Fabrication shops that weld brackets, frames and seats in batches can't find enough welders, and they buy finished cells from dealers who build and service them. The dealers need a floor-mounted six-axis arc welding robot with its own wire feeder and MIG/MAG torch. A dealer's fitter has to be able to set it up and repair it with ordinary tools.

The robot works among spatter and grinding dust at 5 to 40 °C, two shifts a day. The arm must not fall when power fails. A knock on the torch must stop it. Welding current must not pass through its bearings. A welder must be able to clear jammed wire without tools.

A separate cabinet supplies six 200 V servo drivers, 24 V, 5 V, the stop circuit and the welding current. The cell's frame offers a flat steel pad without holes. Robots must interchange on four M16 screws in a 300 mm square. The tool face follows ISO 9409-1-40-4-M6.

| Need | Target or limit |
|---|---|
| Yearly volume | 400 |
| Payload, torch included | 6 kg, centred up to 100 mm beyond the tool face and 100 mm off its axis |
| Reach, waist axis to wrist centre | 1.43 m, to the nearest 10 mm |
| Speed | first three axes 200°/s, wrist axes 350°/s, at least |
| Waist swing | ±150° at least |
| Repeatability | ±0.1 mm |
| Welding | 350 A at 50 % arc time; 1.2 mm wire at up to 18 m/min |
| Mass, complete | 220 kg at most |
| Pad on the cell's frame | 400 x 400 mm |
| Works cost, without cabinet | €14,000 at most |

# The design

**What the reach and the payload ask**

1. *Link lengths.* The shoulder stands 155 mm forward of the waist axis. The lower arm is 595 mm long, and the wrist centre lies 645 mm forward of and 205 mm above the elbow. Stretched out, that gives 155 + 595 + √(645² + 205²) = 1,427 mm.

2. *Shoulder load.* The worst case is the arm stretched out level. With estimated masses for arm, elbow, feeder, forearm, wrist and payload: 12 x 0.30 + 22 x 0.68 + 6 x 0.60 + 8 x 1.06 + 2.5 x 1.27 + 6 x 1.53 = 43 kg m, or 420 N m.

3. *Motors.* Rated torque is motor torque x ratio x efficiency.

| Axis | Static need | Motor and total ratio | Rated | Speed |
|---|---|---|---|---|
| Waist | none | 750 W, 128:1 | 240 N m | 225°/s |
| Shoulder | 420 N m | 1.5 kW, 129:1 | 490 N m | 225°/s |
| Elbow | about 130 N m | 750 W, 126:1 | 240 N m | 225°/s |
| Roll | about 19 N m | 200 W, 67.5:1 | 25 N m | 425°/s |
| Bend | about 17 N m | 100 W, 90:1 | 20 N m | 425°/s |
| Twist | 6 N m | 100 W, 50:1 | 9 N m | 629°/s |

A 1 kW shoulder motor would give 3.18 x 129 x 0.8 = 328 N m and would overheat holding the arm out. A 100 W roll motor would give 13 N m.

**Where the torch cable and the feeder go**

4. *The torch cable runs outside.* It arches over the forearm. A hollow wrist would guard it better, but the 20 mm cable would need far larger bend and twist drives; the chosen bend unit's bore is 11 mm. Each kilogram added at the tool costs 1.5 x 9.81 = 15 N m at a shoulder with 70 N m to spare. An outside cable is also a stock item that a fitter can change quickly. The price is less roll and twist.

5. *The feeder sits over the elbow.* On the floor it would weigh nothing on the arm, but the torch cable would then have to flex across shoulder and elbow too. Up here it costs 6 x 0.60 x 9.81 = 35 N m.

**A waist that cables can pass through**

6. A motor on the waist axis would force the cables round the outside, where ±150° of swing would drag them. The motor therefore stands 112 mm aside and drives a hollow cycloidal reducer by a 25- and an 87-tooth gear. A 56 mm lined way stays open. The reducer's own main bearings carry the arm.

**Links**

7. *One-sided arm.* The lower arm stands beside the turret, and the elbow housing returns to the robot's centre plane. A fork would need a second bearing at each joint. The arm's outer face carries the harness in a 60 mm channel under a screwed cover.

8. *Cast aluminium beyond the shoulder, iron below it.* The four links beyond the shoulder are A356, aged to T6. In iron the 12 kg lower arm would weigh about 32 kg and add 20 x 0.30 x 9.81 = 59 N m at the shoulder. The base is cast iron and the turret ductile iron, where mass costs little torque.

9. *Joints.* Twelve M10 screws on a 104 mm circle hold the shoulder hub. At 38 kN each and a friction of 0.15 they hold 68 kN; the 1,470 N m peak asks 1,470 / 0.052 = 28 kN. Steel rings under the heads keep the aluminium from yielding. Four M8 screws on an 80 mm circle hold the forearm. Held level, forearm, wrist and payload load that joint with about (8 x 0.20 + 2.5 x 0.42 + 6 x 0.68) x 9.81 = 66 N m, which adds 66 / (2 x 0.0566) = 0.6 kN to each of two screws. Tightened to 9 kN each, which the bare aluminium under their heads bears, the four hold 4 x 9 x 0.15 = 5.4 kN by friction; the roll's 60 N m peak asks 60 / 0.04 = 1.5 kN.

**Three wrist axes**

10. *Roll.* A coaxial motor would block the wrist harness. A belt and a 45:1 hypoid set drive a hollow shaft in a crossed-roller bearing instead.

11. *Bend and twist.* Both motors lie in the forearm, 332 and 378 mm behind the bend axis, and drive by toothed belts. This keeps motors out of the wrist. The bend belt turns a hollow strain wave unit. The twist drive passes through it on a 10 mm shaft, then goes by a short belt to a 50:1 hypoid set.

12. *Play.* ±0.1 mm at full reach is 14 seconds of arc at the waist. Hence cycloidal reducers on the first three axes, and picked shims for hypoid backlash and pinion-bearing preload.

**Live wire, cold bearings**

13. *Current.* 350 A at 50 % arc time heats like 350 x √0.5 = 247 A. Five 10 mm² silicone cores carry it at 5 A/mm²; one thick cable would bear less twist in the waist.

14. *Insulation.* The aluminium feed plate is live. A 6 mm laminate back, a laminate drive gear, a 2 mm strip and shoulder bushes part it from motor and tray. At the torch, a 3 mm laminate plate, sleeves and a second plate part holder from bracket.

15. *Feeding.* Two driven 30 mm rolls carry the wire at 14.9 mm radius: 2π x 0.0149 x 230 rpm = 21.5 m/min. The pressure levers are held by swing bolts, which tip out by hand.

16. *Stopping.* Every servomotor has a brake that falls in without power. The torch sits in a shock sensor whose normally closed contact opens the stop circuit.

**Making 400 a year**

- *Sand casting* for ten pieces: base, turret, connector box, links, larger covers and torch holder. Dies for links of this size would cost too much at this volume. Sand asks for about 1° of draft, cores, and 2 mm of stock on most milled faces. Heavy bosses need risers or chills.
- *Laser cutting* for flat covers, screw rings, shims and the 15 mm floor plate. Laminate sheets are milled, as a laser would char their insulating edges. Most covers are 2 mm steel without a bend.
- *Turning and milling* for shafts, caps, retainers and feeder pieces, with bearing seats bored to size.
- *Moulding* for seven shells and covers in flame-retardant plastic, drafted and split for a straight pull.
- *Nylon sintering* for the coil guide and two knobs, which don't justify a mould.
- *Bought:* motors, reducers, hypoid sets, bearings, belts, seals, connectors, shock sensor, torch cable and feed motor.

**Cables**

- Motor wires cross the waist in two greased sleeves, 510 and 585 mm between clips. At ±170° the shorter twists 1° in 3 mm. The welding lead has 870 mm.
- The wrist harness is coiled round a fixed guide in the roll shaft, with 220 mm to take up the roll.
- The live wire's conduit swivels in an acetal bush in the turret.

**Assembly and service**

1. Put lining and cable tube into the base; set on the turret with its reducer; fit the waist motor.
2. Fit shoulder reducer, motor and lower arm, then the built elbow.
3. Fit coil guide, forearm and wrist harness, then the wrist with its bend unit, both motors and their belts.
4. Add connector box, the other harnesses, feeder, torch and covers. The dealer welds the floor plate to the frame and screws the foot to it.
5. Waist, shoulder, elbow, roll and twist have grease inlets and outlets; the bend unit is greased for life. Drilled marks show each zero. Axis 5 is zeroed before axis 6, because bending also turns the tool by a fiftieth of the angle.

**Check against the brief**

| Target | Verdict |
|---|---|
| 6 kg at the stated offset | met statically on every axis, on estimated masses; acceleration to be tested |
| Reach 1.43 m | met, 1,427 mm |
| Speeds | met by the ratios, 225°/s and at least 425°/s, with the motors at 4,800 rpm, but bend's at 6,400 and twist's at 5,250; at full load to be tested |
| Waist ±150° | met, ±170°; cable life to be tested |
| ±0.1 mm | to be tested |
| 350 A at 50 % | to be tested for heating |
| Wire 18 m/min | met, 21.5 m/min |
| 220 kg | met, 194 kg estimated |
| 400 mm pad | met, 345 mm plate; the connector box overhangs the pad at the back |
| M16 square and tool face | met; the tool face has the standard's screws, dowel and recess, and its first 6 mm are turned to 50 mm, as a face of 70 mm would be 20 mm too wide for a tool that fits round it; a 70 mm rim behind it shields the seal and carries the zero mark |
| Clearing wire by hand | to be tested; the levers open by hand, but the window is screwed on and the wire is reached from above; if a jam can't be cleared that way, the window must get hand screws |
| Set-up and repair with ordinary tools | met at the bend unit by a spare: its bearing needs a bench press, so wrist and bend unit are sold as one, pressed together at the works, though it costs the dealer more; with belts and pulleys off, six M4 screws free it from the forearm; elsewhere to be tested |
| Holding without power, stop on a knock, insulation, spatter and dust, two shifts at 5 to 40 °C | to be tested |
| €14,000 | not costed, which quotes for all pieces must settle before release; sand castings, catalogue drives and the outside torch cable serve it |

Weak spots, all still open:

- The outside cable limits roll and twist, and the torch can meet the forearm near -150° of twist. Programs must stay clear, and the controller needs limits that bar such poses; these have to be worked out.
- The ranges are held by the controller; the turret has cast lugs for added stops. If the controller fails, the arm can overrun and strike someone, so waist, shoulder and elbow must each get fixed stops for both ends of their swing that hold at full speed and load. Their sizes and seats have to be worked out, as the shoulder's lug serves only its forward end, and base and elbow have none; the waist has 20° a side to spare.
- The coil in the roll shaft is short for its twist and needs a life test. Its wires' strain has to be worked out first; if that is too high, the coil must be longer or the roll's ±180° narrower.
- The castings' heavy bosses may hide voids, so the first ones should be sectioned.

**Open point, not yet in the model that follows**

- Stops: hold up its release.

design.py (build123d, millimetres) builds the pieces and their assembly, and ends with product, the parts list, where each made piece names the folder of its shop programs. Its other words: bodies: what moves as one, the first standing still; joins: how the copies of a body hold; joints: a tree, each at 0 in the pose drawn; stops: copies that meet at the end of a range; couples: gears, screws, belts and cables; springs: their two ends; cables: drawn only; order: each copy with the way it comes from, and how far; show: about six seconds of the product at work; stands: false if it is held, hung or bolted down; mounted: what a wall, door or bench holds; yearly: how many are made in a year; spec: the ratings, loads, sizes and flows of such a product; drives: what moves each axis; tools: tool points with their payload; unit: two parts of one bought reducer or screw; harnesses: wires and cables with their ends, holds and runs, cut to length. Part 1 of 6:

FILE: design.py
"""Six-axis arc welding robot, 6 kg, 1.43 m, with wire feeder and MIG/MAG torch."""

import math
from collections import namedtuple
from functools import cache

from build123d import *


Via = namedtuple("Via", "a b")  # in an outline: the point that an arc passes between its neighbours
Motor = namedtuple("Motor", "square flange body length pilot circle screw shaft reach")
Grip = namedtuple("Grip", "span radius shoulder bays ears hood hood_half")
Clip = namedtuple("Clip", "at seat angle size")
Reducer = namedtuple("Reducer", "outer flange pilot depth circle screws screw hub face out_circle out_screws out_screw")


def polar(radius, angle, about=(0, 0)):
    return about[0] + radius * math.cos(math.radians(angle)), about[1] + radius * math.sin(math.radians(angle))


def circle_of(diameter, count, first=0, about=(0, 0)):
    return [polar(diameter / 2, first + 360 * k / count, about) for k in range(count)]


def grid_of(wide, high, about=(0, 0)):
    return [(about[0] + i * wide / 2, about[1] + j * high / 2) for i in (-1, 1) for j in (-1, 1)]


def tangent_from(point, radius, way):
    """Where a line from a point touches a circle round the origin."""
    return polar(radius, math.degrees(math.atan2(point[1], point[0]) + way * math.acos(radius / math.hypot(*point))))


def belt_span(length, teeth_a, teeth_b):
    """The distance between two pulleys that a belt of this length takes."""
    free = length - BELT_PITCH * (teeth_a + teeth_b) / 2
    return (free + math.sqrt(free**2 - 2 * (BELT_PITCH * (teeth_a - teeth_b) / math.pi) ** 2)) / 4


O = (0, 0)
STOCK, DRAFT, LEAST_DRAFT, LEAD_IN = 2, 1, 0.9, 0.5
PITCH = {2.5: 0.45, 3: 0.5, 4: 0.7, 5: 0.8, 6: 1, 8: 1.25, 10: 1.5, 12: 1.75, 16: 2, 18: 1}
CLEAR = {2.5: 2.9, 3: 3.4, 4: 4.5, 5: 5.5, 6: 6.6, 8: 9, 10: 11, 12: 13.5, 16: 18}
HEAD = {2.5: (4.5, 2), 3: (5.5, 2.5), 4: (7, 3), 5: (8.5, 4), 6: (10, 5), 8: (13, 6), 10: (16, 8), 12: (18, 10), 16: (24, 14)}
KEYS = {10: (3, 1.4), 11: (4, 1.8), 19: (6, 2.8), 22: (6, 2.8)}  # DIN 6885: width, depth in the hub
DRAW_BOLTS, DRAW_DEPTH, INPUT_END = {19: 6, 22: 8}, 18, 28  # a bolt draws each input gear against the end of its motor's shaft
SHEET, FLAT, PRESS = 2, 0.5, 0.01
NIP = 0.1  # a seat is this much shorter than its bearing ring, so that the screws clamp the ring
SHIM = 0.5  # nominal; shims of 0.3 to 0.7 are picked at assembly for a hypoid set's mounting distance, backlash and preload
MARK_D, MARK_DEPTH = 2, 1  # each axis is at its zero when the two marks across its joint are in line
M3_WASHER, M4_WASHER, M6_WASHER, SLOT_WASHER, LUG_WASHER = (3.2, 9, 0.8), (4.3, 12, 1), (6.4, 12, 1.6), (4.3, 8, 0.5), (8.4, 18, 2)
CLINCH = {3: (4.2, 6.3, 1.6), 4: (5.4, 7.9, 2.6)}  # self-clinching nuts: hole, body, height
CORD, MOTOR_RING_SEAT = 1.5, (4.2, 1.2)  # O-rings of motors and bearing retainers, squeezed 20 %

# Axes
SHOULDER_OFFSET, SHOULDER_HEIGHT, ARM_LENGTH, ROLL_OFFSET, FOREARM_LENGTH = 155, 448, 595, 205, 645
TWIST_OFFSET, FLANGE_DROP = 23, 131
SHOULDER = (-SHOULDER_OFFSET, SHOULDER_HEIGHT)

# Motors, reducers and belts. Frames, pilots, shafts and ratios are those of catalogues
MOTOR_130 = Motor(130, 12, 132, 173, 110, 145, 8, 22, 55)
MOTOR_80 = Motor(80, 8, 122, 150, 70, 90, 5, 19, 35)
MOTOR_60 = Motor(60, 7, 92, 116, 50, 70, 4, 11, 30)
MOTOR_40 = Motor(40, 6, 86, 108, 30, 46, 3, 8, 25)
PLUG_KEYS = ((-6, -8), (6, -8), (6, 5), (3, 8), (-6, 8)), ((-4, -10), (4, -10), (4, 10), (-2, 10), (-4, 8))  # power and encoder: neither fits the other's socket
RV_100C = Reducer(250, 20, 199, 10, 230, 8, 12, 170, 64, 128, 9, 12)
RV_80N = Reducer(189, 20, 160, 20, 174, 16, 8, 130, 52, 104, 12, 10)
RV_42N = Reducer(159, 18, 136, 18, 147, 16, 6, 110, 46, 84, 9, 8)
WAIST_RATIO, SHOULDER_RATIO, ELBOW_RATIO, ROLL_RATIO, BEND_RATIO, TWIST_RATIO = 36.75, 129, 126, 45, 50, 50
BELT_PITCH, BELT_BACK, PULLEY_WIDTH, ROLL_PULLEY_WIDTH = 3, 1.1, 8, 12  # S3M; a belt is 2 narrower than its pulleys
SMALL_TEETH, ROLL_MOTOR_TEETH, ROLL_TEETH, BEND_TEETH = 20, 24, 36, 36
ROLL_BELT, BEND_BELT, TWIST_BELT, WRIST_BELT = 252, 765, 831, 189

# Floor plate and base; heights from the floor
PLATE_SIZE, PLATE_THICK = 345, 15
FOOT_SIZE, FOOT_UNDER, FOOT_TOP, FOOT_SEAT, FOOT_RELIEF = 336, 29, 44, 42.5, 200
FOOT_HOLES = grid_of(300, 300)
DRUM_D, DRUM_TOP, DRUM_WALL = 324, 204, 12
DECK_UNDER, DECK_TOP, DECK_DRAINS, DRAIN_D = 124, 142, grid_of(180, 180), 8
NECK_END, NECK_WIDTH, BOX_TOP = 172, 250, 178
NECK_SCREWS = grid_of(200, 104, (0, 104))
BOX_UNDER, BOX_WIDTH, BOX_SHOULDER, BOX_BROW, BOX_END, BOX_SLOPE, BOX_WALL = 32, 322, 190, 283, 339, 27, 5
BOX_LID_SCREWS = [(196, -150), (196, 150), (272, -150), (272, 150), (272, -30)]
PANEL_LENGTH, PANEL_THICK = 122, 4
PANEL_SCREWS = [*grid_of(100, 304, (61, 0)), (117, 40), (6.5, 40)]
SOCKETS = [(61, -110), (61, -46)]  # Han 16 B: cut-out 82 x 35, screws 103 x 32
PANEL_UNIONS, WIRE_INLET = [(61, 50), (61, 125)], (61, 8)  # gas and the waist's grease
GREASE_WAY, WAIST_INLET, WAIST_OUTLET = 6, polar(RV_100C.out_circle / 2, 60), (-70, -40)
SOCKET_CUTOUT, SOCKET_SCREWS, SOCKET_CORNERS, INSERT_TOP = (82, 35), (103, 32), grid_of(70, 24), 37
SOCKET_STUDS, HOOD_STUDS, HOOD_SEAT = [(-20, 16), (20, 16)], [(-34, 11), (34, 11)], 29  # the levers turn on the first and latch over the second
SOCKET_CODES = SOCKET_CORNERS[:2], SOCKET_CORNERS[::2]  # pins in these corners keep each hood off the other socket
TERMINAL_BOX = (214, 276, 0, 76, 56)  # x, x, y, y, height; set back from the turret's sweep
TERMINAL_SCREWS, TERMINAL_GLAND = [(245, -6), (222, 82), (256, 82)], (247, 26)
TERMINAL_STUD, TERMINAL_LEDGE, TERMINAL_PLATE, LEDGE_SCREWS = (243, 22), 140, 10, [(196, -12), (196, 16)]  # the welding terminal, M10
TERMINAL_NUT, TERMINAL_PILLAR, TERMINAL_WASHER, LUG_THICK = 8, 30, (10.5, 23, 2.5), 2
BOARD_AT, BOARD_SIZE, BOARD_LEVEL, EARTH_SCREW = (225, 75), (70, 90), 46, (232, -90)
BOARD_HOLES, BOARD_THICK, CELL_ROWS = grid_of(61, 81), 1.6, (26, 7)
CELL_PEGS = [(23.24 * k, y - 6 * k) for y in CELL_ROWS for k in (-1, 1)]  # Keystone 2460 holder
TUBE_D, TUBE_BORE, TUBE_FLANGE, TUBE_LIP, TUBE_TOP = 68, 62, 84, 4, 266
LINING_BORE, LINING_COLLAR = 56, 3

# Turret
TURRET_SEAT, TURRET_UNDER, TURRET_FLOOR, TURRET_DECK, TURRET_RIM = 206, 222, 233, 266, 332
TURRET_NECK_D, TURRET_FLAT, TURRET_BACK, TURRET_LEAN, TURRET_WALL = 314, -178, 40, 20, 12
CHEEK_R, CHEEK_FACE, SHOULDER_SEAT, SHOULDER_MOTOR_FACE = 104, 72, 30, -8
WAIST_MODULE, PINION_TEETH, GEAR_TEETH, GEAR_LEVEL, GEAR_WIDTH = 2, 25, 87, 234, 14
GEAR_BORE, GEAR_SCREWS, GEAR_ROOF = 76, circle_of(92, 6), 251
PINION_WIDTH, PINION_LENGTH, WAIST_BACKLASH = 16, 30, 0.08
WAIST_MOTOR_ANGLE, WAIST_MOTOR_FACE = -98, 269
WAIST_MOTOR = polar(WAIST_MODULE * (PINION_TEETH + GEAR_TEETH) / 2, WAIST_MOTOR_ANGLE)
WAIST_CASE_ANGLE = WAIST_MOTOR_ANGLE + 22.5
TRAY_TOP, TRAY_SIDE = 301, 173
TRAY_OUTLINE = [(30, -85), (168, -85, 8), (168, 40, 150), (122, TRAY_SIDE + 3), (-125, TRAY_SIDE + 3), (-125, 60), (30, 60)]
TRAY_LID_SCREWS = [(159, -76), (160, 16), (116, 164), (52, -77), (20, 166)]
SIDE_PLATE = [(121, 223, 3), (121, 297, 3), (-60, 310, 20), (-125, 294, 3), (-125, 223, 3)]
SIDE_PLATE_SCREWS = [(113, 290), (113, 234), (-55, 294), (-10, 229), (-117, 231)]
TURRET_DRAINS = [(-117, -82), (143, -10), (37, 138)]
LEAD_HOLE, STOP_PAD = (-156, 247), (60, 259)  # the pad's root and underside
SOURCE_CABLE_D, WELDING_LEAD_D, FEEDER_LEADS_D, TIE_HEIGHT = 13.4, 17.6, 14.5, 5
EYES = [((24, -165), 366), ((38, 58), 340)]
CONDUIT_POST, POST_UNDER, POST_TOP, POST_BUSH_TOP = (2, -27), 376, 422, 442
POST_BORE, POST_SOCKET, POST_LOCK = 22, 30, 412
LOCK_GROOVE = (1, 5.2)  # depth and width, for the end of an M5 set screw
LUG_ANGLE, OVAL_ANGLE, OVAL_LEVEL = 227, 188, 252
FIXTURE_PADS, FIXTURE_HOLES = (-43, 21), grid_of(64, 64, (-11, 289))
SHOULDER_PLUG, SHOULDER_PLUG_TOP, ZERO_LUG_TOP = (-168, -2), 548, 567
TAB_HOLE, TAB_UNDER, TAB_TOP = (143, -144), 225, 232
SADDLE_HEIGHT, SADDLE_SPAN, CONDUIT_D = 19, 48, 34
TURRET_SADDLE = ((-72, 263), 122, 28)  # place, level, angle of the screws

# Harness clips: the bundle's middle, the level of the seat, the bundle's heading and its size
BOX_CLIP, CHEEK_CLIP, TRAY_CLIP = Clip((198, -35), BOARD_LEVEL, 180, 16), Clip((-8, 338), 0, 90, 9), Clip((52, 92), TURRET_DECK, 10, 14)
ROOT_CLIP, FOREARM_CLIP = Clip((14.5, 18), 3, 145, 8), Clip((268, 16), 49, 180, 8)
LEAD_BOX_CLIP, LEAD_CHEEK_CLIP = Clip((TERMINAL_STUD[0], -35), TERMINAL_LEDGE + TERMINAL_PLATE, 90, 18), Clip((-50, 372), 0, 90, 18)
LEAD_PAD_CLIP, LEAD_FEEDER_CLIP = Clip((LEAD_HOLE[0], 40), 0, -90, 18), Clip((45, 13), -3, -30, 18)
CLIP_BAND, HUMP_CLAMP, HUMP_WALL, HUMP_FOOT = 2, (-54.5, 168), (16, 28), 14
COIL_GUIDE, COIL_TIE, COIL_GUIDE_TIP, INSERT_HOLE = (12, 8), -118, -215, 6.3  # across at root and tip
COIL_BED, COIL_GUIDE_SCREW = -7.5, -7  # from the roll axis

# Lower arm; x and z from the shoulder axis
ARM_SEAT, HUB_FACE, ARM_INNER, ARM_CREASE, ARM_OUTER, ARM_WALL = 82, 75, 80, 143, 167, 6
ARM_FRONT = [(-78, 0), Via(-17, 297), (-65, ARM_LENGTH)]
ARM_REAR = [(64, 603), Via(130, 272), (76, -18)]
ARM_BOW, ARM_BOW_AT, ARM_BOW_R = 56, 290, 790  # the arc along the arm's middle
ARM_CENTRE = (ARM_BOW - ARM_BOW_R, ARM_BOW_AT)
HUB_TOP, CAP_LEVEL = 116, 112
HUB_FLOOR, SCREW_RING, CAP_LOCK, CAP_LOCK_ANGLES = 96, 3, 104, (30, 90)
HUB_SCREW_SEAT = HUB_FLOOR + SCREW_RING
HUB_RING, HUB_RING_SEAT, HUB_GREASE_WAY = 62, 1.6, (0, 26)  # spent grease leaves by a plug under the cap
SHOULDER_HUB, ELBOW_HUB = (112, 83, 65, 88), (84, 70, 54, 102)  # radii: flange, boss, cap, mouth of the scoop
ARM_HOLES = [((38, 160), 56), ((55, 282), 56), ((40, 418), 56), ((102, 195), 26)]
ARM_DRAINS = [(x + k * 15, z) for (x, z), _ in ARM_HOLES[:3:2] for k in (-1, 1)]
FLANGE_PIN_HOLES = [polar(78, angle, (0, ARM_LENGTH)) for angle in (100, 135, 190)]
RIM_PIN_HOLES = [polar(108, angle) for angle in (120, 150, 180)]
ARM_BOSSES = [(-23, 152), (-19, 441), (107, 132), (97, 460)]
CHANNEL_WIDTH, CHANNEL_FLOOR = 60, 128
COVER_WIDTH, COVER_ENDS, COVER_SCREW_ROWS, COVER_SCREW_SPAN = 94, (96, 514), (165, 307, 442), 74
ARM_SADDLE_ROWS, PIPE_CLIP_ROWS, COVER_END_ROWS = (104, 508), (108, 502), (133, 484)
PIPE_D, PIPE_WALL, PIPE_CLIP_WIDTH = 22, 1, 18

# Elbow housing; x and z from the elbow axis
ELBOW_LEFT, ELBOW_RIGHT, ELBOW_FRONT, ELBOW_WALL = -75, 60, -150, 6
ELBOW_BOSS_R, ELBOW_FACE, ELBOW_SEAT, ELBOW_MOTOR_FACE = 85, 73, 36, 4
ROOF_AT, ROOF_SLOPE = (-66, 164), 25
ELBOW_OUTLINE = [(-151.5, 214), (-151.5, 47), (-57, -54), (54, -54), (54, 110), (-66, 166), (-78, 214)]
VALVE_BOX, VALVE_BOX_BACK = (50, 134, -80, 80), 50
VALVE_BOX_VENTS = [(x, z) for x in (82, 118) for z in (-55, 55)]
VALVE_LID_SCREWS = [(126, 72), (126, -72), (58, -72), (58, 72)]
GAS_PORT, VALVE_SCREW, VALVE_BOX_PORT = (74, 48), (36, -22), (-48, 0)
BARREL_R, BARREL_FRONT, BARREL_KNEE, BARREL_BACK, HUMP_BACK = 81, -201, -140, -77, -42
ROLL = (0, ROLL_OFFSET)
ROLL_FACE, ROLL_GEAR_SEAT, TAIL_SHOULDER, TAIL_SEAL_SEAT, ROLL_TAIL = -222, -114, -81, -67.5, -66  # along the roll axis
ROLL_BEARING, TAIL_BEARING, ROLL_GEAR_BORE, TAIL_BORE = (80, 120, 16), (45, 58, 7), 50, 35
ROLL_SEAL, TAIL_SEAL, ROLL_PINION_SEAL = (110, 130, 12), (40, 52, 5), (16, 22, 4)
RETAINER_SCREWS, ROLL_GEAR_SCREWS, FOREARM_SCREWS = circle_of(146, 8, 22.5), circle_of(64, 6), circle_of(80, 4, 45)
ROLL_PINION, ROLL_BELT_ANGLE, ROLL_MOTOR_SPIN = (-92, 180), -70, 33
ROLL_MOTOR = polar(belt_span(ROLL_BELT, ROLL_MOTOR_TEETH, ROLL_TEETH), ROLL_BELT_ANGLE, ROLL_PINION)
BELT_BOX_FACE, ROLL_PLATE, BELT_COVER_TOP, PINION_SHOULDER = -100, 8, -136, -60
BELT_COVER_SEAT = BELT_BOX_FACE - ROLL_PLATE
BELT_BOX = [(-130, 216, 4), (-130, 126, 70), (-62, 42, 16), (-24, 66, 20), (-12, 108, 14), (-56, 156, 30), (-56, 216, 4)]
BELT_DOME = [(-125, 208, 30), (-125, 124, 66), (-73, 58, 12), (-27, 68, 16), (-17, 107, 10), (-61, 154, 34), (-61, 208, 30)]
ROLL_PLATE_SCREWS = [*circle_of(38, 4, 45, ROLL_PINION), (-105, 127)]
ROLL_PLUGS, ROLL_PLUG_FACE = [polar(47.5, angle, ROLL) for angle in (-20, 110)], -69  # grease in and out
BELT_COVER_SCREWS = [(-123, 209), (-63, 209), (-58, 53)]
SIDE_COVER = [(-96, 157, 4), (-96, 124), (-116, 92, 6), (-90, 50, 6), (-72, 56), Via(-30, 86), (20, 89), (20, 116, 4), (-68, 157)]
SIDE_COVER_SCREWS = [(-89, 150), (-90, 129), (-88, 59), (12, 106)]
SIDE_WINDOW = [(-80, 146, 6), (-80, 120), (-100, 92, 8), (-82, 68, 8), (-44, 94), (-4, 100, 5), (-4, 116, 5), (-68, 146)]
HUMP_SCREWS = [(-22, ROLL_OFFSET), (22, ROLL_OFFSET)]
PAD, PAD_FACE = (-196, -134, 148, 226), -83
PAD_SCREWS = [(-188, 217), (-142, 219), (-188, 156), (-163, 201), (-153, 201)]
ELBOW_PLUG, GREASE_LEVEL = (-120, 24), 14
GUARD_FRONT, GUARD_SEAT, GUARD_SCREWS, GUARD_EARS = -178, -163, [(-60, 57), (0, 57)], [(88, 57), (88, 120)]
FLANK_COVER = [(-147, 122), (-147, 49, 3), (-55, -50, 3), (-47, -50), (-47, 36), (-68, 40, 10), (-131, 122)]
FLANK_COVER_SCREWS = [(-140, 55), (-55, -39)]
ELBOW_SADDLE = ((-127, 88), 81, 76, 35)  # place, level, angle of the screws, lean toward the guard
WEDGE_SIDES, WEDGE_SCREWS, WEDGE_GRIP = (10, 36), [(70, 23), (120, 23)], 14

# Forearm and wrist; x and z from the bend axis
NOSE_R, BEAM_TOP, BEAM_UNDER, BEAM_BACK, BEAM_WALL = 52, 104, -54, 416, 4.5
BEAM_INNER, NOSE_INNER, BEAM_SEAM, BEAM_OUTER = 36, 64, 100, 118
BEAM_KNEES = (262, BEAM_TOP), (308, -3)
BEAM_OUTLINE = [tangent_from(BEAM_KNEES[0], NOSE_R, 1), Via(-NOSE_R, 0), tangent_from(BEAM_KNEES[1], NOSE_R, -1), (*BEAM_KNEES[1], 14), (314, BEAM_UNDER, 10), (BEAM_BACK, BEAM_UNDER, 12), (BEAM_BACK, BEAM_TOP, 12), (*BEAM_KNEES[0], 100)]
BEAM_SCREWS = [(-45.5, 0), (122, 70.5), (292, 97), (408, 96), (408, -46), (288, 1), (135, -24)]
BEAM_BOSSES = BEAM_SCREWS[1], BEAM_SCREWS[6]
SCALLOP_ANGLES = (180, 101, 90, 45, -45, -81, -81)  # the way that each screw's pocket in the cover opens
ROOT = FOREARM_LENGTH + ROLL_FACE
DOME_R, DOME_FACE, DOME_BORE, DOME_SPIGOT = 79, 392, 64, 68
MOTOR_BOX = (301, 47, -40)  # front, underside, end
WIRE_PORT, BEAM_VENTS, NOSE_VENTS, VENT_D = (46, 0), [(332, 32), (378, 32)], circle_of(54, 2), 5
MOTOR_LEVEL, BEND_MOTOR_FACE, TWIST_MOTOR_FACE, MOTOR_PLATE = 76, 76, 88, 3
BEND_MOTOR = (math.sqrt(belt_span(BEND_BELT, SMALL_TEETH, BEND_TEETH) ** 2 - MOTOR_LEVEL**2), MOTOR_LEVEL)
TWIST_MOTOR = (math.sqrt(belt_span(TWIST_BELT, SMALL_TEETH, SMALL_TEETH) ** 2 - MOTOR_LEVEL**2), MOTOR_LEVEL)
MOTOR_POSTS, MOTOR_PLATE_HALF, TAKE_UP, LET_OFF = [(-14, -32), (12, -32)], 21, 2, 4
BEND_PULLEYS, TWIST_PULLEYS, WRIST_PULLEYS, ROLL_PULLEYS = 93, 105, 40, -125  # levels
WAVE_D, WAVE_SEAT, WAVE_WEB, WAVE_FACE, WAVE_HUB = 90, 82, 88, 61, 56  # strain wave unit, size 20
WAVE_LIP = (11, 72)  # the wave generator's bore, and up to which level, where an anvil backs it through the output
WAVE_OUT_CIRCLE, WAVE_OUT_ANGLE = 44, 7  # the lowest screw lies between the wrist belt's strands
WAVE_CASE_SCREWS, WAVE_OUT_HOLES, WAVE_OUT_SCREWS = circle_of(78, 6, 30), circle_of(WAVE_OUT_CIRCLE, 8), circle_of(WAVE_OUT_CIRCLE, 8, WAVE_OUT_ANGLE)
WRIST_R, WRIST_FACE, WRIST_BACK, WRIST_DISC, WRIST_WEB = 50, -2, 21, 63, 52
WRIST_OUTLINE = [(-67, -76), (-46, 54, 47), (53, 54, 44), (33, -84, 8), (0, -84)]
WRIST_COVER = [(-43, -55), (-28, 40, 3), (-17, 47, 3), (27, 39, 3), (36, 28, 3), (25, -55)]
WRIST_COVER_SCREWS = [(-20, 35), (28, 26)]
WRIST_EYE = (-51, -43)
TWIST = (-TWIST_OFFSET, 0)
TWIST_PINION, TWIST_SHOULDER, CAP_SEAT = (0, -63), 32, 56
IDLER, IDLER_BEARING, IDLER_THROW, IDLER_SEAT, IDLER_LENGTH = (-10.3, -32.5), (10, 19, 7), 1.5, 50, 18
IDLER_SCREW = (IDLER[0], IDLER[1] + IDLER_THROW)
TWIST_INLET, TWIST_OUTLET = ((-39, -66), 47), ((2, -67), -44)  # grease: place and face
HEAD_TOP, HEAD_UNDER, CAP_FACE = -56, -108, 54
ROLL_PINION_END, TWIST_PINION_END = -ROLL_PULLEYS - 0.5, CAP_SEAT - 1
LUG_SCREWS, CAP_SCREWS = circle_of(106, 4, 41.5) + circle_of(106, 4, 48.5), grid_of(44, 24) + circle_of(44, 2)
FLANGE_BEARING, FLANGE_SEAL, SMALL_BEARING, TWIST_BEARING, PINION_BEARING = (50, 80, 13), (58, 72, 8), (8, 16, 5), (8, 22, 7), (10, 26, 8)
TWIST_GEAR_D, TWIST_GEAR_SCREWS, TWIST_PINION_SEAL = 62, circle_of(36, 6), (12, 18, 3)
TOOL_SCREWS, TOOL_DOWEL, TOOL_RECESS, TOOL_FACE = circle_of(40, 4, 45), (20, 0), 25, (49.98, 6)  # ISO 9409-1-40-4-M6
ZERO_FACE, ZERO_SCREWS = -51, grid_of(48, 8, (-20, -83))

# Torch; the holder's frame has z up the torch's axis
MOUNT_THICK, MOUNT_D, BRACKET_WIDTH = 24, 78, 28
MOUNT_STEP, MOUNT_SLOPE = (30, -14), 22
BRACKET_SCREWS, BRACKET_SPARE = [(-36, 0), (-55, 0)], (-66, 0)
TORCH_AT, TORCH_TILT = (-147, -112), 10.5  # the holder's top, from the flange
HOLDER_D, HOLDER_LENGTH, HOLDER_PARTING, HOLDER_BACK, BRACKET_LEG = 66, 92, -40, 45, 24
HOLDER_FACE, HOLDER_SLEEVE = HOLDER_BACK - 3, (6.2, 8, 25)  # a plate and sleeves insulate the holder from the bracket
HOLDER_SCREWS, HOLDER_CLAMPS = [(0, -33), (0, -63)], [(39, -18), (39, -50)]
SENSOR_D, SENSOR_LENGTH, SENSOR_OUTLET, LEAD_WAY = 48, 157, polar(21.2, 30), 3.6
NECK_D, NECK_WALL, NECK_SOCKET, NECK_SHANK, NECK_BEND, NECK_R, NECK_NOSE = 14, 3.5, 30, 91, 28, 60, 53
NECK_SLEEVE_D, NECK_RING, NECK_SCREW, NECK_SCREW_SEAT, NECK_RELIEF, TIP_SEAT, TIP_THREAD = 16, -132, (NECK_D / 2 - FLAT + 2.55, -148), 8, 3, 46, 7
NECK_THREAD, INSULATOR_LENGTH, NOZZLE_LENGTH, NOZZLE_D, NOZZLE_THREAD = 14, 28, 70, 21, 18
TORCH_CABLE_D, SLEEVE_LENGTH = 20, 100
TORCH_SHELL, FEEDER_SHELL, FEEDER_SLEEVE_LENGTH, SLEEVE_ROOT = (46, 138), (27, 165), 168, 28
TORCH_CABLE_END, FEEDER_CABLE_END = TORCH_SHELL[1] - SLEEVE_ROOT, FEEDER_SHELL[1] - SLEEVE_ROOT
TORCH_EARS, FEEDER_EARS = ((-28, 124), (-27, 62), (28, 126), (25, 55)), ((-23, 154), (23, 154), (-17, 44), (17, 44))
GRIP_D, EAR_HALF, NUT_SEAT, SENSOR_PLUG, GAS_INLET, ELBOW_STEM = 36, 9, 7.5, (40, 106), 82, 38
TORCH_LEAD_WAY, FEEDER_LEAD_WAY, TORCH_LINER = (33, 0), (22, 72), (2, 4.5)
TORCH_GRIP = Grip(TORCH_SHELL, 27, 49.5, ((49.5, 114), (116.5, 134.5)), TORCH_EARS, ((14, 62, 5), (38, 62, 5), (52, 78, 6), (52, SENSOR_PLUG[1], 5), (14, SENSOR_PLUG[1], 5)), 22)
FEEDER_GRIP = Grip(FEEDER_SHELL, 22.5, 55, ((30, 52.5), (55, 161.5)), FEEDER_EARS, ((6, 62, 5), (33, 62, 5), (33, 125, 60), (24, 147, 6), (6, 147, 5)), 19)

# Wire feeder; x along the wire from the outlet, z square to it
FEEDER_AT, FEEDER_TILT = (21, 265), 43
FEED_LENGTH, FEED_UNDER, FEED_TOP, FEED_BACK, FEED_FLOOR, FEED_FRONT = 162, -62, 38, -24, -14, 14
FEED_MIDDLE, ROLL_SPAN, ROLL_D, FEED_TEETH = FEED_LENGTH / 2, 50, 30, 33  # module 1
FEED_BEARING, ROLL_FACES, ROLL_TEETH_END, FEED_BACKLASH, FEED_GEAR_FACES = (8, 19, 6), (FEED_FLOOR + 1, 6), -5.5, 0.06, (FEED_FLOOR + 1, 5)
ROLL_BORE, GROOVE_DEPTH, GROOVE_TIP, GROOVE_ANGLE = FEED_BEARING[1] - PRESS, 1, 0.6, 40
AXLE_D, AXLE_FLOAT, WALL_BOSS, PIN_DEPTH, GUIDE_TUBE = FEED_BEARING[0], 0.1, 32, 26, (2, 5, 17)
BACK_THICK, STRIP_THICK, BUSH_FLANGE = 6, 2, 1.5  # they insulate the motor and the tray from the live plate
FEED_ROLLS = [(FEED_MIDDLE + k * ROLL_SPAN / 2, -ROLL_D / 2) for k in (-1, 1)]
FEED_GEAR = (FEED_MIDDLE, -ROLL_D / 2 - math.sqrt(FEED_TEETH**2 - (ROLL_SPAN / 2) ** 2))
FEED_MOTOR_SCREWS = [(FEED_MIDDLE - 27, -46), (FEED_MIDDLE + 27, -46)]
LEVER_PIVOT, LEVER_STUD, LEVER_TOP, LEVER_WIDTH, KNOB_LEVEL = (9, 48), 71, 56, 22, 73  # from the middle
SWING_PIVOT, SWING_PIN, SWING_BOLT, SWING_SLOT, SWING_SILL = 31, (5, 22), 55, 6.6, (7.5, 2)  # swung out, a bolt lies on the sill, so far outside and over its pin
CUP_D, CUP_FLOOR, CUP_LIFT, SWING_OPEN, LEVER_OPEN = 14, 2, 4, 56, 118
GUIDE_SCREWS = [(FEED_MIDDLE, 12), (FEED_MIDDLE, 24)]
LEAD_BRACKET_SCREWS = [(-17, 25), (9.5, 25)]
WINDOW_THICK, WINDOW_SCREWS = 3, [(10, -28), (FEED_LENGTH - 10, -28)]
FEED_FEET, TRAY_SCREWS, TRAY_THICK = [(9, -8), (153, -8)], [(25, 23), (80, 23)], 3
FEEDER_OUTLINE = [(0, 38, 5), (0, -32, 8), (50, -96, 8), (100, -96, 8), (170, -24, 10), (250, -24, 5), (250, 38, 5)]
FEEDER_COVER_SCREWS = [(7, 31), (12, -36), (95, -89), (243, -17), (243, 31)]
FEEDER_CROWN = [(44, 4, 5), (58, -8, 8), (62, -32, 14), (98, -32, 14), (106, -20, 6), (247, -20, 4), (247, 35, 4), (118, 35, 4), (116, 17, 6), (54, 17, 8)]
FEEDER_RIM, FEEDER_COVER_STEP, FEEDER_COVER_TOP, FEEDER_GLAND = FEED_BACK - BACK_THICK, -75, -82, (68, -72)
TRAY_SPAN, TRAY_SIDES, TRAY_LIP = (-10, 162), (-23, 46), 17
FEED_SHAFT, POWER_PIN_D, PIN_SCREW, SPRING_D, SPRING_WIRE, CONDUIT_RED, GUARD_LENGTH = 10, 16, (PIN_DEPTH / 2, 0), 11, 1.4, 13, 100
LINER_D = 6
UPPER_GUARD, LOWER_GUARD = (32, 10), (8, 44)  # the ferrule's length, and how far the spring bends
STRAIGHTENER_ROLLS, STRAIGHTENER_SCREWS, STRAIGHTENER_END = [(191, 8.6), (202, -8.2), (213, 8.6)], [(178, -16), (218, -16)], 238

# ---------------------------------------------------------------- sketches and features
# A view is a sketch plane; a level is a coordinate along the axis that the view is named for.
X, Y, Z = Plane.YZ, Plane.XZ, Plane.XY
PANEL = Plane(Pos(BOX_BROW, 0, BOX_TOP) * Rot(0, 90 - BOX_SLOPE, 0))
ROOF = Plane(Pos(ROOF_AT[0], 0, ROOF_AT[1]) * Rot(0, ROOF_SLOPE, 0))
INLET_WALL = Plane(Pos(0, TERMINAL_BOX[3], 0) * Rot(90 + DRAFT, 0, 0))
PAD_UNDERSIDE = Plane(Pos(0, *STOP_PAD) * Rot(DRAFT, 0, 0))
SADDLE_PAD = Plane(Pos(ELBOW_SADDLE[0][0], ELBOW_SADDLE[1], ELBOW_SADDLE[0][1]) * Rot(0, 0, ELBOW_SADDLE[3]) * Rot(-90, 0, -ELBOW_SADDLE[2]))
CUT, KEEP = Mode.SUBTRACT, Mode.INTERSECT
MACHINED = []  # the machined features of the piece being built, for its programs


def normal(view):
    return -view.z_dir if view is Y else view.z_dir


def level(view, h):
    return Plane(view.origin + normal(view) * h, view.x_dir, view.z_dir)


def place(view, at, h, way=1, spin=0):
    """A frame on a view, with its z along the view's axis (way 1) or against it."""
    return Plane(level(view, h).from_local_coords(at), view.x_dir, normal(view) * way).location * Rot(0, 0, spin)


def places(view, points, h, way=1, frame=Location()):
    return [frame * place(view, at, h, way) for at in points]


def shifted(points, by):
    return [(a + by[0], b + by[1]) for a, b in points]


def outline(*corners):
    """A closed sketch through corners (a, b) or (a, b, radius); a Via bends that side into an arc."""
    if sum(p[0] * q[1] - p[1] * q[0] for p, q in zip(corners, corners[1:] + corners)) < 0:
        corners = corners[::-1]
    with BuildSketch() as sketch:
        with BuildLine():
            for before, here, after in zip(corners[-1:] + corners, corners, corners[1:] + corners):
                if isinstance(here, Via):
                    ThreePointArc(before[:2], tuple(here), after[:2])
                elif not isinstance(after, Via):
                    Line(here[:2], after[:2])
        make_face()
        for a, b, radius in (c for c in corners if len(c) == 3):
            fillet(sketch.vertices().sort_by_distance((a, b, 0))[0], radius)
    return sketch.sketch


def disc(diameter, *centres):
    with BuildSketch() as sketch, Locations(*(centres or [O])):
        Circle(diameter / 2)
    return sketch.sketch


def rect(a0, a1, b0, b1, radius=0):
    return outline(*[(a, b, radius)[: 3 if radius else 2] for a, b in ((a0, b0), (a1, b0), (a1, b1), (a0, b1))])


def pad(wide, high, radius=0, at=O, angle=0):
    return Pos(*at) * Rot(0, 0, angle) * rect(-wide / 2, wide / 2, -high / 2, high / 2, radius)


def slot(length, width, at=O, angle=0):
    with BuildSketch() as sketch, Locations(at):
        SlotOverall(length, width, rotation=angle)
    return sketch.sketch


def hexagon(flats, at=O):
    return outline(*circle_of(flats / math.cos(math.pi / 6), 6, 0, at))


def inset(shape, by):
    with BuildSketch() as sketch:
        add(shape)
        offset(amount=-by, kind=Kind.INTERSECTION)
    return sketch.sketch


def prism(view, sketch, start, end, draft=0, edge=0, mode=Mode.ADD):
    """Extrudes a sketch between two levels, with draft, and with the far edge rounded."""
    with BuildPart() as feature:
        extrude(sketch, abs(end - start), dir=(0, 0, 1), taper=draft)
        if edge:
            fillet(feature.edges().group_by(Axis.Z, tol_digits=2)[-1], edge)
    upward = normal(view).dot(view.z_dir) * (end - start) > 0
    add(level(view, start).location * (feature.part if upward else feature.part.mirror(Plane.XY)), mode=mode)


def revolved(view, at, *profile, mode=Mode.ADD):
    """Revolves a profile of (radius, level) about the view's axis through a point."""
    with BuildPart() as feature:
        revolve(Plane.XZ * outline(*profile), Axis.Z)
    add(place(view, at, 0) * feature.part, mode=mode)


def steps(start, outside, inside=(), edge=LEAD_IN):
    """The profile of a round piece from its (diameter, up to level) steps, with chamfered edges."""
    def side(rows):
        return [(d / 2, z) for (d, top), low in zip(rows, [start] + [z for _, z in rows]) for z in (low, top)]

    corners = [Vector(p) for p in side(outside) + side(inside or [(0, outside[-1][1])])[::-1]]
    profile = []
    for before, here, after in zip(corners[-1:] + corners, corners, corners[1:] + corners):
        size = min(edge, (here - before).length / 3, (after - here).length / 3)
        if size and here.X and (here - before).cross(after - here).Z > 0:
            profile += [here + (other - here).normalized() * size for other in (before, after)]
        else:
            profile.append(here)
    return [(p.X, p.Y) for p in profile]


def round_body(start, outside, inside=(), edge=LEAD_IN, mode=Mode.ADD):
    revolved(Z, O, *steps(start, outside, inside, edge), mode=mode)


def turn(profile):
    MACHINED.append(dict(kind="turn", profile=profile))
    revolved(Z, O, *profile)


def contour(view, sketch, top, bottom):
    """A body milled out of a block, round this outline."""
    MACHINED.append(dict(kind="contour", up=normal(view) * math.copysign(1, top - bottom), floor=level(view, bottom) * sketch, depth=abs(top - bottom)))
    prism(view, sketch, top, bottom)


def mill(view, sketch, start, floor):
    """A milled face or pocket."""
    MACHINED.append(dict(kind="mill", up=normal(view) * math.copysign(1, start - floor), floor=level(view, floor) * sketch, depth=abs(start - floor)))
    prism(view, sketch, start, floor, mode=CUT)


def saw(view, sketch, top, bottom):
    """A cut with a slitting saw or a side-and-face cutter."""
    MACHINED.append(dict(kind="saw", up=normal(view), floor=level(view, bottom) * sketch, depth=top - bottom))
    prism(view, sketch, top, bottom, mode=CUT)


def holes(kind, view, points, diameter, start, end, mouth=0, point=0, **more):
    depth, frames = abs(end - start), places(view, points, start, math.copysign(1, start - end))
    MACHINED.append(dict(kind=kind, up=frames[0].z_axis.direction, at=[f.position for f in frames], d=diameter, depth=depth, mouth=mouth, point=point, **more))
    r, core, point_angle = diameter / 2, more.get("core", diameter) / 2, 118 if more.get("jigged") else 140
    rim = [(0, 0), (r + mouth, 0), (r, -mouth)] if mouth else [(0, 0), (r, 0)]
    below = depth + more.get("run_out", 0)
    tip = [(core, -depth), (core, -below)] if below > depth else []
    with BuildPart() as tool:
        revolved(Z, O, *rim, (r, -depth), *tip, (0, -below - point * core / math.tan(math.radians(point_angle / 2))))
    add([frame * tool.part for frame in frames], mode=CUT)


def bore(view, at, diameter, start, floor):
    """An H7 seat with its lead-in."""
    holes("bore", view, [at], diameter, start, floor, mouth=LEAD_IN)


def recess(view, points, diameter, start, floor):
    """Counterbores, spot faces and round pockets."""
    holes("recess", view, points, diameter, start, floor)


def drill(view, points, diameter, start, end, blind=False):
    holes("drill", view, points, diameter, start, end, point=blind)


def tap(view, points, size, start, end, blind=True):
    """Threads at their major diameter; a blind one has the tap drill's run-out under it."""
    holes("tap", view, points, size, start, end, point=blind, core=round(size - PITCH[size], 1), run_out=2 * PITCH[size] * blind)


def zero_mark(view, at, face, inward):
    holes("drill", view, [at], MARK_D, face - inward * 0.5, face + inward * MARK_DEPTH, point=True, jigged=True)


def grease_port(view, at, face, end, size=8):
    """A plug's thread, and the way on from it to the gears."""
    tap(view, [at], size, face, face + math.copysign(size + 2, end - face))
    drill(view, [at], size - 2, face, end, blind=True)


def sheet(sketch, thickness=SHEET):
    with BuildPart() as piece:
        extrude(sketch, thickness, dir=(0, 0, 1))
    return piece.part


def gear(module, teeth, backlash):
    """Involute teeth of 20 degrees, one of them on +x."""
    pitch, pressure = module * teeth / 2, math.radians(20)
    base, root, tip = pitch * math.cos(pressure), pitch - 1.25 * module, pitch + module

    def half(radius):
        roll = math.acos(min(base / radius, 1))
        return math.degrees((math.pi * module / 2 - backlash) / (2 * pitch) + math.tan(pressure) - pressure - math.tan(roll) + roll)

    foot, corners = max(base, root), []
    for k in range(teeth):
        for side in (-1, 1):
            low, start, middle, top = (polar(r, 360 * k / teeth + side * half(r)) for r in (root, foot, (foot + tip) / 2, tip))
            corners += ([low] * (foot > root) + [start, Via(*middle), top])[::-side]
    return outline(*corners)


def keyway(shaft):
    width, depth = KEYS[shaft]
    return rect(0, shaft / 2 + depth, -width / 2, width / 2)


def parallel_key(shaft):
    """A parallel key, h9 in its width, with room over its back."""
    width, depth = KEYS[shaft]
    return rect(0, shaft / 2 + depth - 0.2, 0.015 - width / 2, width / 2 - 0.015)


def motor_seat(view, at, motor, face, end):
    """The pilot's bore, with room for an O-ring at its mouth."""
    floor = face + math.copysign(MOTOR_RING_SEAT[1], end - face)
    recess(view, [at], motor.pilot + MOTOR_RING_SEAT[0], face, floor)
    bore(view, at, motor.pilot, floor, end)


def clamped_seat(view, at, bearing, face):
    """A seat for a bearing that a retainer clamps, with room for an O-ring round the bearing at its mouth."""
    _, outside, width = bearing
    recess(view, [at], outside + MOTOR_RING_SEAT[0], face + NIP, face + MOTOR_RING_SEAT[1])
    bore(view, at, outside, face + MOTOR_RING_SEAT[1], face + width)


def lock_groove(radius, middle):
    deep, wide = LOCK_GROOVE
    return [(radius, middle - wide / 2), (radius - deep, middle - wide / 2), (radius - deep, middle + wide / 2), (radius, middle + wide / 2)]


def clip_reach(size):
    return size / 2 + CLIP_BAND + 5.5


def clip_screw(clip):
    return polar(clip_reach(clip.size), clip.angle + 90, clip.at)


def clip_middle(clip):
    return polar(clip_reach(clip.size) / 2, clip.angle + 90, clip.at)


def clip_pad(clip):
    return slot(clip_reach(clip.size) + 14, 14, clip_middle(clip), clip.angle + 90)


def saddle_screws(at, angle):
    return circle_of(SADDLE_SPAN, 2, angle, at)


# ---------------------------------------------------------------- base
def make_floor_plate():
    with BuildPart() as piece:
        prism(Z, pad(PLATE_SIZE, PLATE_SIZE, 2), 0, PLATE_THICK)
        tap(Z, FOOT_HOLES, 16, PLATE_THICK, 0, blind=False)
    return piece.part


@cache
def base_skin():
    r, top = DRUM_D / 2, DRUM_TOP + STOCK
    with BuildPart() as skin:
        foot = pad(FOOT_SIZE, FOOT_SIZE, 8)
        prism(Z, foot, FOOT_UNDER, FOOT_TOP, DRAFT, 1.5)
        prism(Z, foot - pad(FOOT_RELIEF, 400) - pad(400, FOOT_RELIEF), FOOT_UNDER, PLATE_THICK - STOCK, DRAFT)
        revolved(Z, O, (0, FOOT_TOP), (r + 4, FOOT_TOP), Via(r + 1.4, FOOT_TOP + 1.8), (r + 0.3, FOOT_TOP + 5), (r - 2.2, top), (0, top))
        prism(Z, rect(60, NECK_END + 3.8, -NECK_WIDTH / 2, NECK_WIDTH / 2), FOOT_UNDER, BOX_TOP, LEAST_DRAFT, 3)
        prism(Z, rect(-20, 20, -r - 4.5, -140, 5), FOOT_UNDER, 192, LEAST_DRAFT, 3)  # the zero mark's rib
        prism(Z, rect(-28, 28, -r - 1.5, -140, 3), FOOT_UNDER, 199, LEAST_DRAFT, 2)
    return skin.part

@cache
def base_room():
    """Over the deck the reducer, under it the cables' way to the neck"""
    r, under, top = DRUM_D / 2 - DRUM_WALL, DECK_UNDER - STOCK, DECK_TOP + 4 + STOCK
    with BuildPart() as room:
        revolved(Z, O, (0, -10), (132, -10), (132, FOOT_TOP), (r, FOOT_TOP, 6), (r - 1, under + 4, 8), (92, under + 4), (86, under), (28, under),
                 (28, DECK_TOP + STOCK), (82, DECK_TOP + STOCK), (82, top), (95, top), (100, DECK_TOP - 2, 4), (r - 1, DECK_TOP - 2, 8), (r - 2, 240), (0, 240))
        prism(X, rect(-88, 88, FOOT_TOP + 1, under - 4, 10), 100, NECK_END + 30)
    return room.part


def make_base():
    with BuildPart() as piece:
        add(base_skin())
        add(base_room(), mode=CUT)
        mill(Z, pad(560, 560), PLATE_THICK - 3, PLATE_THICK)
        recess(Z, [O], 180, DECK_UNDER - 3, DECK_UNDER)
        mill(Z, pad(560, 560), DRUM_TOP + 3, DRUM_TOP)
        recess(Z, [O], 204, DECK_TOP + 7, DECK_TOP + 4)
        bore(Z, O, RV_100C.hub, DECK_TOP + 4, DECK_TOP)
        recess(Z, [O], TUBE_FLANGE + 0.4, DECK_TOP, DECK_TOP - TUBE_LIP)
        recess(Z, [O], TUBE_D + 0.4, DECK_TOP - TUBE_LIP, DECK_TOP - TUBE_LIP - LINING_COLLAR)
        recess(Z, [O], TUBE_BORE + 2, DECK_TOP - TUBE_LIP - LINING_COLLAR, DECK_UNDER - 1)
        drill(Z, circle_of(RV_100C.out_circle, RV_100C.out_screws), CLEAR[12], DECK_TOP, DECK_UNDER)
        recess(Z, FOOT_HOLES, 31, FOOT_TOP + 1, FOOT_SEAT)
        drill(Z, FOOT_HOLES, CLEAR[16], PLATE_THICK, FOOT_TOP)
        drill(Z, DECK_DRAINS, DRAIN_D, DECK_TOP - 2, DECK_UNDER + 2)
        saw(Z, rect(NECK_END, NECK_END + 10, -NECK_WIDTH / 2, NECK_WIDTH / 2), BOX_TOP, FOOT_UNDER - 1)
        tap(X, NECK_SCREWS, 6, NECK_END, NECK_END - 12)
        tap(Z, [WAIST_INLET], 8, DECK_UNDER, DECK_TOP, blind=False)
        recess(Z, [WAIST_INLET], 13, DECK_TOP, DECK_TOP - MOTOR_RING_SEAT[1])
        zero_mark(Y, (0, 185), -164, 1)
    return piece.part


def box_plan(front=NECK_END, end=BOX_END, half=BOX_WIDTH / 2):
    neck = NECK_WIDTH / 2
    return outline((front, -neck), (BOX_SHOULDER, -half, 4), (end, -half), (end, half), (BOX_SHOULDER, half, 4), (front, neck))


@cache
def connector_box_skin():
    with BuildPart() as skin:
        prism(Z, box_plan(NECK_END - 3.8), BOX_UNDER, BOX_TOP + STOCK, LEAST_DRAFT)
        prism(PANEL, pad(400, 400), STOCK, 80, mode=CUT)
        prism(Y, outline((312, BOX_UNDER), (338, BOX_UNDER), (338, 66), (322, 98), (312, 98)), -155, -172, DRAFT, 2)  # side lug
    return skin.part


@cache
def connector_box_room():
    with BuildPart() as room:
        prism(Z, inset(box_plan(NECK_END + 1), BOX_WALL + 1), BOX_TOP - 12, BOX_UNDER + BOX_WALL)
        prism(PANEL, pad(400, 400), -8, 80, mode=CUT)
        prism(Z, rect(186, 265, -128, 128, 10), BOX_TOP - 14, BOX_TOP + 25)
        prism(PANEL, rect(13, PANEL_LENGTH - 13, -142, 142, 6) + rect(6, PANEL_LENGTH - 6, -136, -20, 4), -12, 25)
        prism(X, rect(-88, 88, FOOT_TOP + 1, DECK_UNDER - 6, 10), NECK_END - 25, NECK_END + 12)
        prism(Z, disc(9, *shifted(BOARD_HOLES, BOARD_AT)) + disc(13, EARTH_SCREW) + clip_pad(BOX_CLIP), BOX_UNDER, BOARD_LEVEL, mode=CUT)
        prism(Z, rect(NECK_END, 204, -22, 26, 5), TERMINAL_LEDGE - 12, TERMINAL_LEDGE + STOCK, mode=CUT)
    return room.part


def make_connector_box():
    with BuildPart() as piece:
        add(connector_box_skin())
        add(connector_box_room(), mode=CUT)
        mill(Z, rect(100, 400, -240, 240), BOX_TOP + 4, BOX_TOP)
        tap(Z, BOX_LID_SCREWS, 4, BOX_TOP, BOX_TOP - 8)
        mill(Z, rect(186.5, 216, -50, 54, 7), TERMINAL_LEDGE + 3, TERMINAL_LEDGE)
        tap(Z, LEDGE_SCREWS, 6, TERMINAL_LEDGE, TERMINAL_LEDGE - 12, blind=False)
        tap(Z, shifted(BOARD_HOLES, BOARD_AT), 3, BOX_UNDER, BOARD_LEVEL, blind=False)
        tap(Z, [EARTH_SCREW, clip_screw(BOX_CLIP)], 5, BOX_UNDER, BOARD_LEVEL, blind=False)
        mill(X, rect(-240, 240, -40, 250), NECK_END - 4, NECK_END)
        drill(X, NECK_SCREWS, CLEAR[6], NECK_END, NECK_END + 7)
        mill(PANEL, rect(-70, 200, -240, 240), STOCK + 1, 0)
        tap(PANEL, PANEL_SCREWS[:-1], 4, 0, -8.5, blind=False)
        tap(PANEL, PANEL_SCREWS[-1:], 4, 0, -8.5)
    return piece.part


def make_box_lid():
    x0, x1, y0, y1, _ = TERMINAL_BOX
    return sheet(box_plan(end=BOX_BROW, half=BOX_WIDTH / 2 - 2.5) - disc(CLEAR[4], *BOX_LID_SCREWS) - disc(CLINCH[3][0], *TERMINAL_SCREWS) - rect(x0 + 5, x1 - 12, y0 + 4, y1 - 5, 6))


def make_connector_panel():
    with BuildPart() as piece:
        blank = rect(0, PANEL_LENGTH, 1 - BOX_WIDTH / 2, BOX_WIDTH / 2 - 1, 3)
        prism(Z, blank - disc(CLEAR[4], *PANEL_SCREWS) - disc(12.4, *PANEL_UNIONS) - disc(20.4, WIRE_INLET) - [pad(*SOCKET_CUTOUT, 2, at) for at in SOCKETS], 0, PANEL_THICK)
        tap(Z, [p for at in SOCKETS for p in grid_of(*SOCKET_SCREWS, at)], 4, PANEL_THICK, 0, blind=False)
    return piece.part


def inlet_hood(wall):
    x0, x1, y0, y1, high = TERMINAL_BOX
    with BuildPart() as hood:
        prism(Y, outline((x0 + wall, 0), (x1 - wall, 0), (x1 - 6 - wall, high - wall, 7 - wall), (x0 + 12 + 0.8 * wall, high - wall, 7 - wall)), y0, y1)
        prism(Z, rect(x0 - 9, x1 + 9, y0 + wall, y1 - wall), 0, high, DRAFT, mode=KEEP)
    return hood.part


@cache
def inlet_cover_skin():
    with BuildPart() as skin:
        add(inlet_hood(0))
        for at in TERMINAL_SCREWS:
            prism(Z, pad(13, 15, 3, at), 0, 3, DRAFT)
    return skin.part


def make_inlet_cover():
    """The hood over the welding terminal; the power source's cable comes in by its gland."""
    with BuildPart() as piece:
        add(inlet_cover_skin())
        add(inlet_hood(3), mode=CUT)
        prism(Z, disc(CLEAR[3], *TERMINAL_SCREWS), 0, 3, mode=CUT)
        drill(INLET_WALL, [TERMINAL_GLAND], 25, -0.5, 3.5)
    return piece.part


def make_terminal_plate():
    """Insulates the welding terminal, and carries the clip that keeps the waist's twist off its lug"""
    top = TERMINAL_LEDGE + TERMINAL_PLATE
    with BuildPart() as piece:
        contour(Z, outline((187, -22, 3), (218, -45, 6), (259, -45, 4), (259, 36, 4), (218, 36, 6), (187, 26, 3)), top, TERMINAL_LEDGE)
        drill(Z, LEDGE_SCREWS, CLEAR[6], top, TERMINAL_LEDGE)
        drill(Z, [TERMINAL_STUD], 10.2, top, TERMINAL_LEDGE)
        tap(Z, [clip_screw(LEAD_BOX_CLIP)], 5, top, TERMINAL_LEDGE, blind=False)
    return piece.part


def make_cable_tube():
    """Keeps the harness off the waist's gears, and carries the seal's lip"""
    length = TUBE_TOP - DECK_TOP + TUBE_LIP
    with BuildPart() as piece:
        turn(steps(0, [(TUBE_FLANGE, TUBE_LIP), (TUBE_D, length)], [(TUBE_BORE, length)], 1))
    return piece.part


def make_tube_lining():
    """Covers the steel and iron edges on the cables' way through the waist; its collar lies under the cable tube"""
    r, wall, collar = LINING_BORE / 2, TUBE_BORE / 2 - 0.1, TUBE_D / 2
    low, seat, top = DECK_UNDER - 3, DECK_TOP - TUBE_LIP, TUBE_TOP + 0.5
    outside = [(wall, low), (wall, seat - LINING_COLLAR), (collar, seat - LINING_COLLAR), (collar, seat - NIP), (wall, seat - NIP), (wall, top)]
    flare = [(2.3, 0), (0.8, 1.5), (0, 4.5)]
    with BuildPart() as piece:
        turn(outside + [(r + out, top - along) for out, along in flare] + [(r + out, low + along) for out, along in flare[::-1]])
    return piece.part


def make_centre_gear():
    with BuildPart() as piece:
        turn(steps(0, [(WAIST_MODULE * (GEAR_TEETH + 2), GEAR_WIDTH)], [(GEAR_BORE, 7), (140, GEAR_WIDTH)], 0))
        drill(Z, GEAR_SCREWS, CLEAR[6], 7, 0)
        prism(Z, gear(WAIST_MODULE, GEAR_TEETH, WAIST_BACKLASH), 0, GEAR_WIDTH, mode=KEEP)
    return piece.part


def make_waist_pinion():
    with BuildPart() as piece:
        turn(steps(0, [(WAIST_MODULE * (PINION_TEETH + 2), PINION_WIDTH), (36, PINION_LENGTH)], [(MOTOR_80.shaft, PINION_LENGTH)], 0))
        prism(Z, gear(WAIST_MODULE, PINION_TEETH, WAIST_BACKLASH), 0, PINION_LENGTH, mode=KEEP)
        prism(Z, keyway(MOTOR_80.shaft), 0, PINION_LENGTH, mode=CUT)
        tap(Y, [(0, 23)], 5, 18, 8, blind=False)
    return piece.part


# ---------------------------------------------------------------- turret
def tub_radius(z):
    """The turret's wall is a cone that runs tangent into the cheek."""
    lean = math.radians(TURRET_LEAN)
    return SHOULDER_OFFSET + CHEEK_R / math.cos(lean) - (SHOULDER_HEIGHT - z) * math.tan(lean)


@cache
def turret_skin():
    tangent = polar(CHEEK_R, 180 + TURRET_LEAN, SHOULDER)
    toe = (-tub_radius(TURRET_UNDER), TURRET_UNDER)
    with BuildPart() as skin:
        revolved(Z, O, (0, TURRET_UNDER), (-toe[0], TURRET_UNDER), (tub_radius(430), 430), (0, 430))
        prism(X, outline((TURRET_FLAT + 2.2, 200), (TURRET_FLAT, TURRET_RIM), (-68, TURRET_RIM, 40), (0, tangent[1]), (0, 200)), -300, TURRET_BACK, mode=KEEP)
        prism(Y, outline(toe, tangent, (-150, tangent[1]), (TURRET_BACK, 311), (TURRET_BACK, TURRET_UNDER)), 0, 20)
        cheek = outline(toe, tangent, Via(*polar(CHEEK_R, 110, SHOULDER)), polar(CHEEK_R, 29, SHOULDER), (TURRET_BACK, 311), (TURRET_BACK, TURRET_UNDER))
        prism(Y, cheek, CHEEK_FACE - 2, 0, edge=14)
        prism(Y, disc(2 * CHEEK_R - 2, SHOULDER), 60, CHEEK_FACE + STOCK)
        prism(Y, pad(144, 144, 22, SHOULDER), 16, SHOULDER_MOTOR_FACE - STOCK, DRAFT)
        prism(Z, disc(TURRET_NECK_D), TURRET_FLOOR, TURRET_SEAT - STOCK, DRAFT)
        prism(Z, outline(*TRAY_OUTLINE), TRAY_TOP + STOCK, TURRET_UNDER, LEAST_DRAFT)
        prism(Z, disc(TURRET_NECK_D - 2), TURRET_UNDER, TURRET_DECK)
        prism(Z, rect(-167, -145, 15, 60, 3), 535, ZERO_LUG_TOP, DRAFT, 2)  # the shoulder's zero lug
        prism(Z, disc(20, SHOULDER_PLUG), 517, SHOULDER_PLUG_TOP, DRAFT, 2)
        prism(Y, rect(-250, -224, 456, 494, 3), 20, -17, DRAFT, 2)
        prism(X, outline((16, 517), (-58, 517), (-36, 543, 14), (16, 543)), -110, -98, edge=2)  # guards the motor's back
        prism(Y, disc(16, (-240, 445)), 20, -12, DRAFT, 3)
        prism(Z, Rot(0, 0, LUG_ANGLE) * outline((170, -70), (223, -17, 4), (223, 17, 4), (170, 70)), 271, 232, DRAFT, 2)  # lug for a waist stop in the cell
        for x in FIXTURE_PADS:
            prism(Y, rect(x - 10, x + 10, 245, TURRET_RIM - 1, 5), TURRET_FLAT + 10, TURRET_FLAT - 8, DRAFT, 2)
        prism(Y, outline((-120, STOP_PAD[1]), (-178, STOP_PAD[1], 5), (-181, 277, 8), (-166, 293, 8), (-120, 293)), STOP_PAD[0], 156, DRAFT, 4)  # pad for an added shoulder stop
        prism(Z, rect(90, 132, -137, -80, 4), 245, 274, DRAFT, 2)
        prism(Z, outline((95, -110), (128, -156, 3), (152, -156, 3), (152, -132, 3), (120, -85)), TAB_UNDER, TAB_TOP)  # tab for a limit switch's cam
    return skin.part


@cache
def turret_bosses():
    with BuildPart() as bosses:
        prism(Z, disc(266), TURRET_UNDER, TURRET_DECK, DRAFT, 6)
        prism(Z, pad(90, 90, 12, WAIST_MOTOR), TURRET_UNDER, WAIST_MOTOR_FACE + STOCK, DRAFT)
        for at, top in EYES:
            revolved(Z, at, *steps(TURRET_FLOOR + 12, [(25, top)], edge=1))
        prism(Z, disc(38, EYES[1][0]), TRAY_TOP + 4, EYES[1][1] - 20, DRAFT, 3)
        prism(Z, disc(40, CONDUIT_POST), POST_UNDER, POST_TOP, DRAFT, 3)
        prism(Z, outline((-14, -36), (6, -16), (-22, 20), (-50, 20)), POST_UNDER, POST_UNDER + 28, DRAFT)
        prism(Z, disc(15, *TRAY_LID_SCREWS[:4]), TURRET_UNDER + 2, TRAY_TOP + STOCK)
        prism(Y, slot(SADDLE_SPAN + 14, 14, TURRET_SADDLE[0], TURRET_SADDLE[2]), 60, TURRET_SADDLE[1])
    return bosses.part


@cache
def turret_room():
    """The open tub, the cable tray and the passages between them."""
    with BuildPart() as room:
        revolved(Z, O, (0, TURRET_FLOOR), (tub_radius(TURRET_FLOOR) - TURRET_WALL, TURRET_FLOOR, 8), (tub_radius(425) - TURRET_WALL, 425), (0, 425))
        prism(Z, rect(-300, TURRET_BACK - 10, TURRET_FLAT + TURRET_WALL, 20, 6) & rect(-300, 100, -300, 0), 200, 430, mode=KEEP)
        prism(Y, pad(146, 146, 22, SHOULDER), 16, SHOULDER_MOTOR_FACE - STOCK, mode=CUT)
        prism(Z, inset(outline(*TRAY_OUTLINE), 8) & rect(-200, 200, -100, TRAY_SIDE - 13) - rect(-200, TURRET_BACK + 1, -100, CHEEK_FACE - 1), TURRET_FLOOR + 1, TURRET_RIM)
        prism(Y, rect(-104, 100, 240, 286, 10), 150, TRAY_SIDE + 25)
        prism(Y, rect(-48, 28, TURRET_DECK - 10, 324, 16), -30, 90)
        prism(Y, outline((-178, 300, 8), (-60, 300, 8), (-60, 338, 8), (2, 338, 6), (-50, 430), (-200, 360)) - disc(2 * CHEEK_R + 2, SHOULDER), 30, 90)
        prism(Y, disc(24, LEAD_HOLE), -20, 70)
        prism(Plane(Rot(0, 0, OVAL_ANGLE) * X.location), slot(68, 36, (0, OVAL_LEVEL)), 150, 240)
        add(turret_bosses(), mode=CUT)
    return room.part
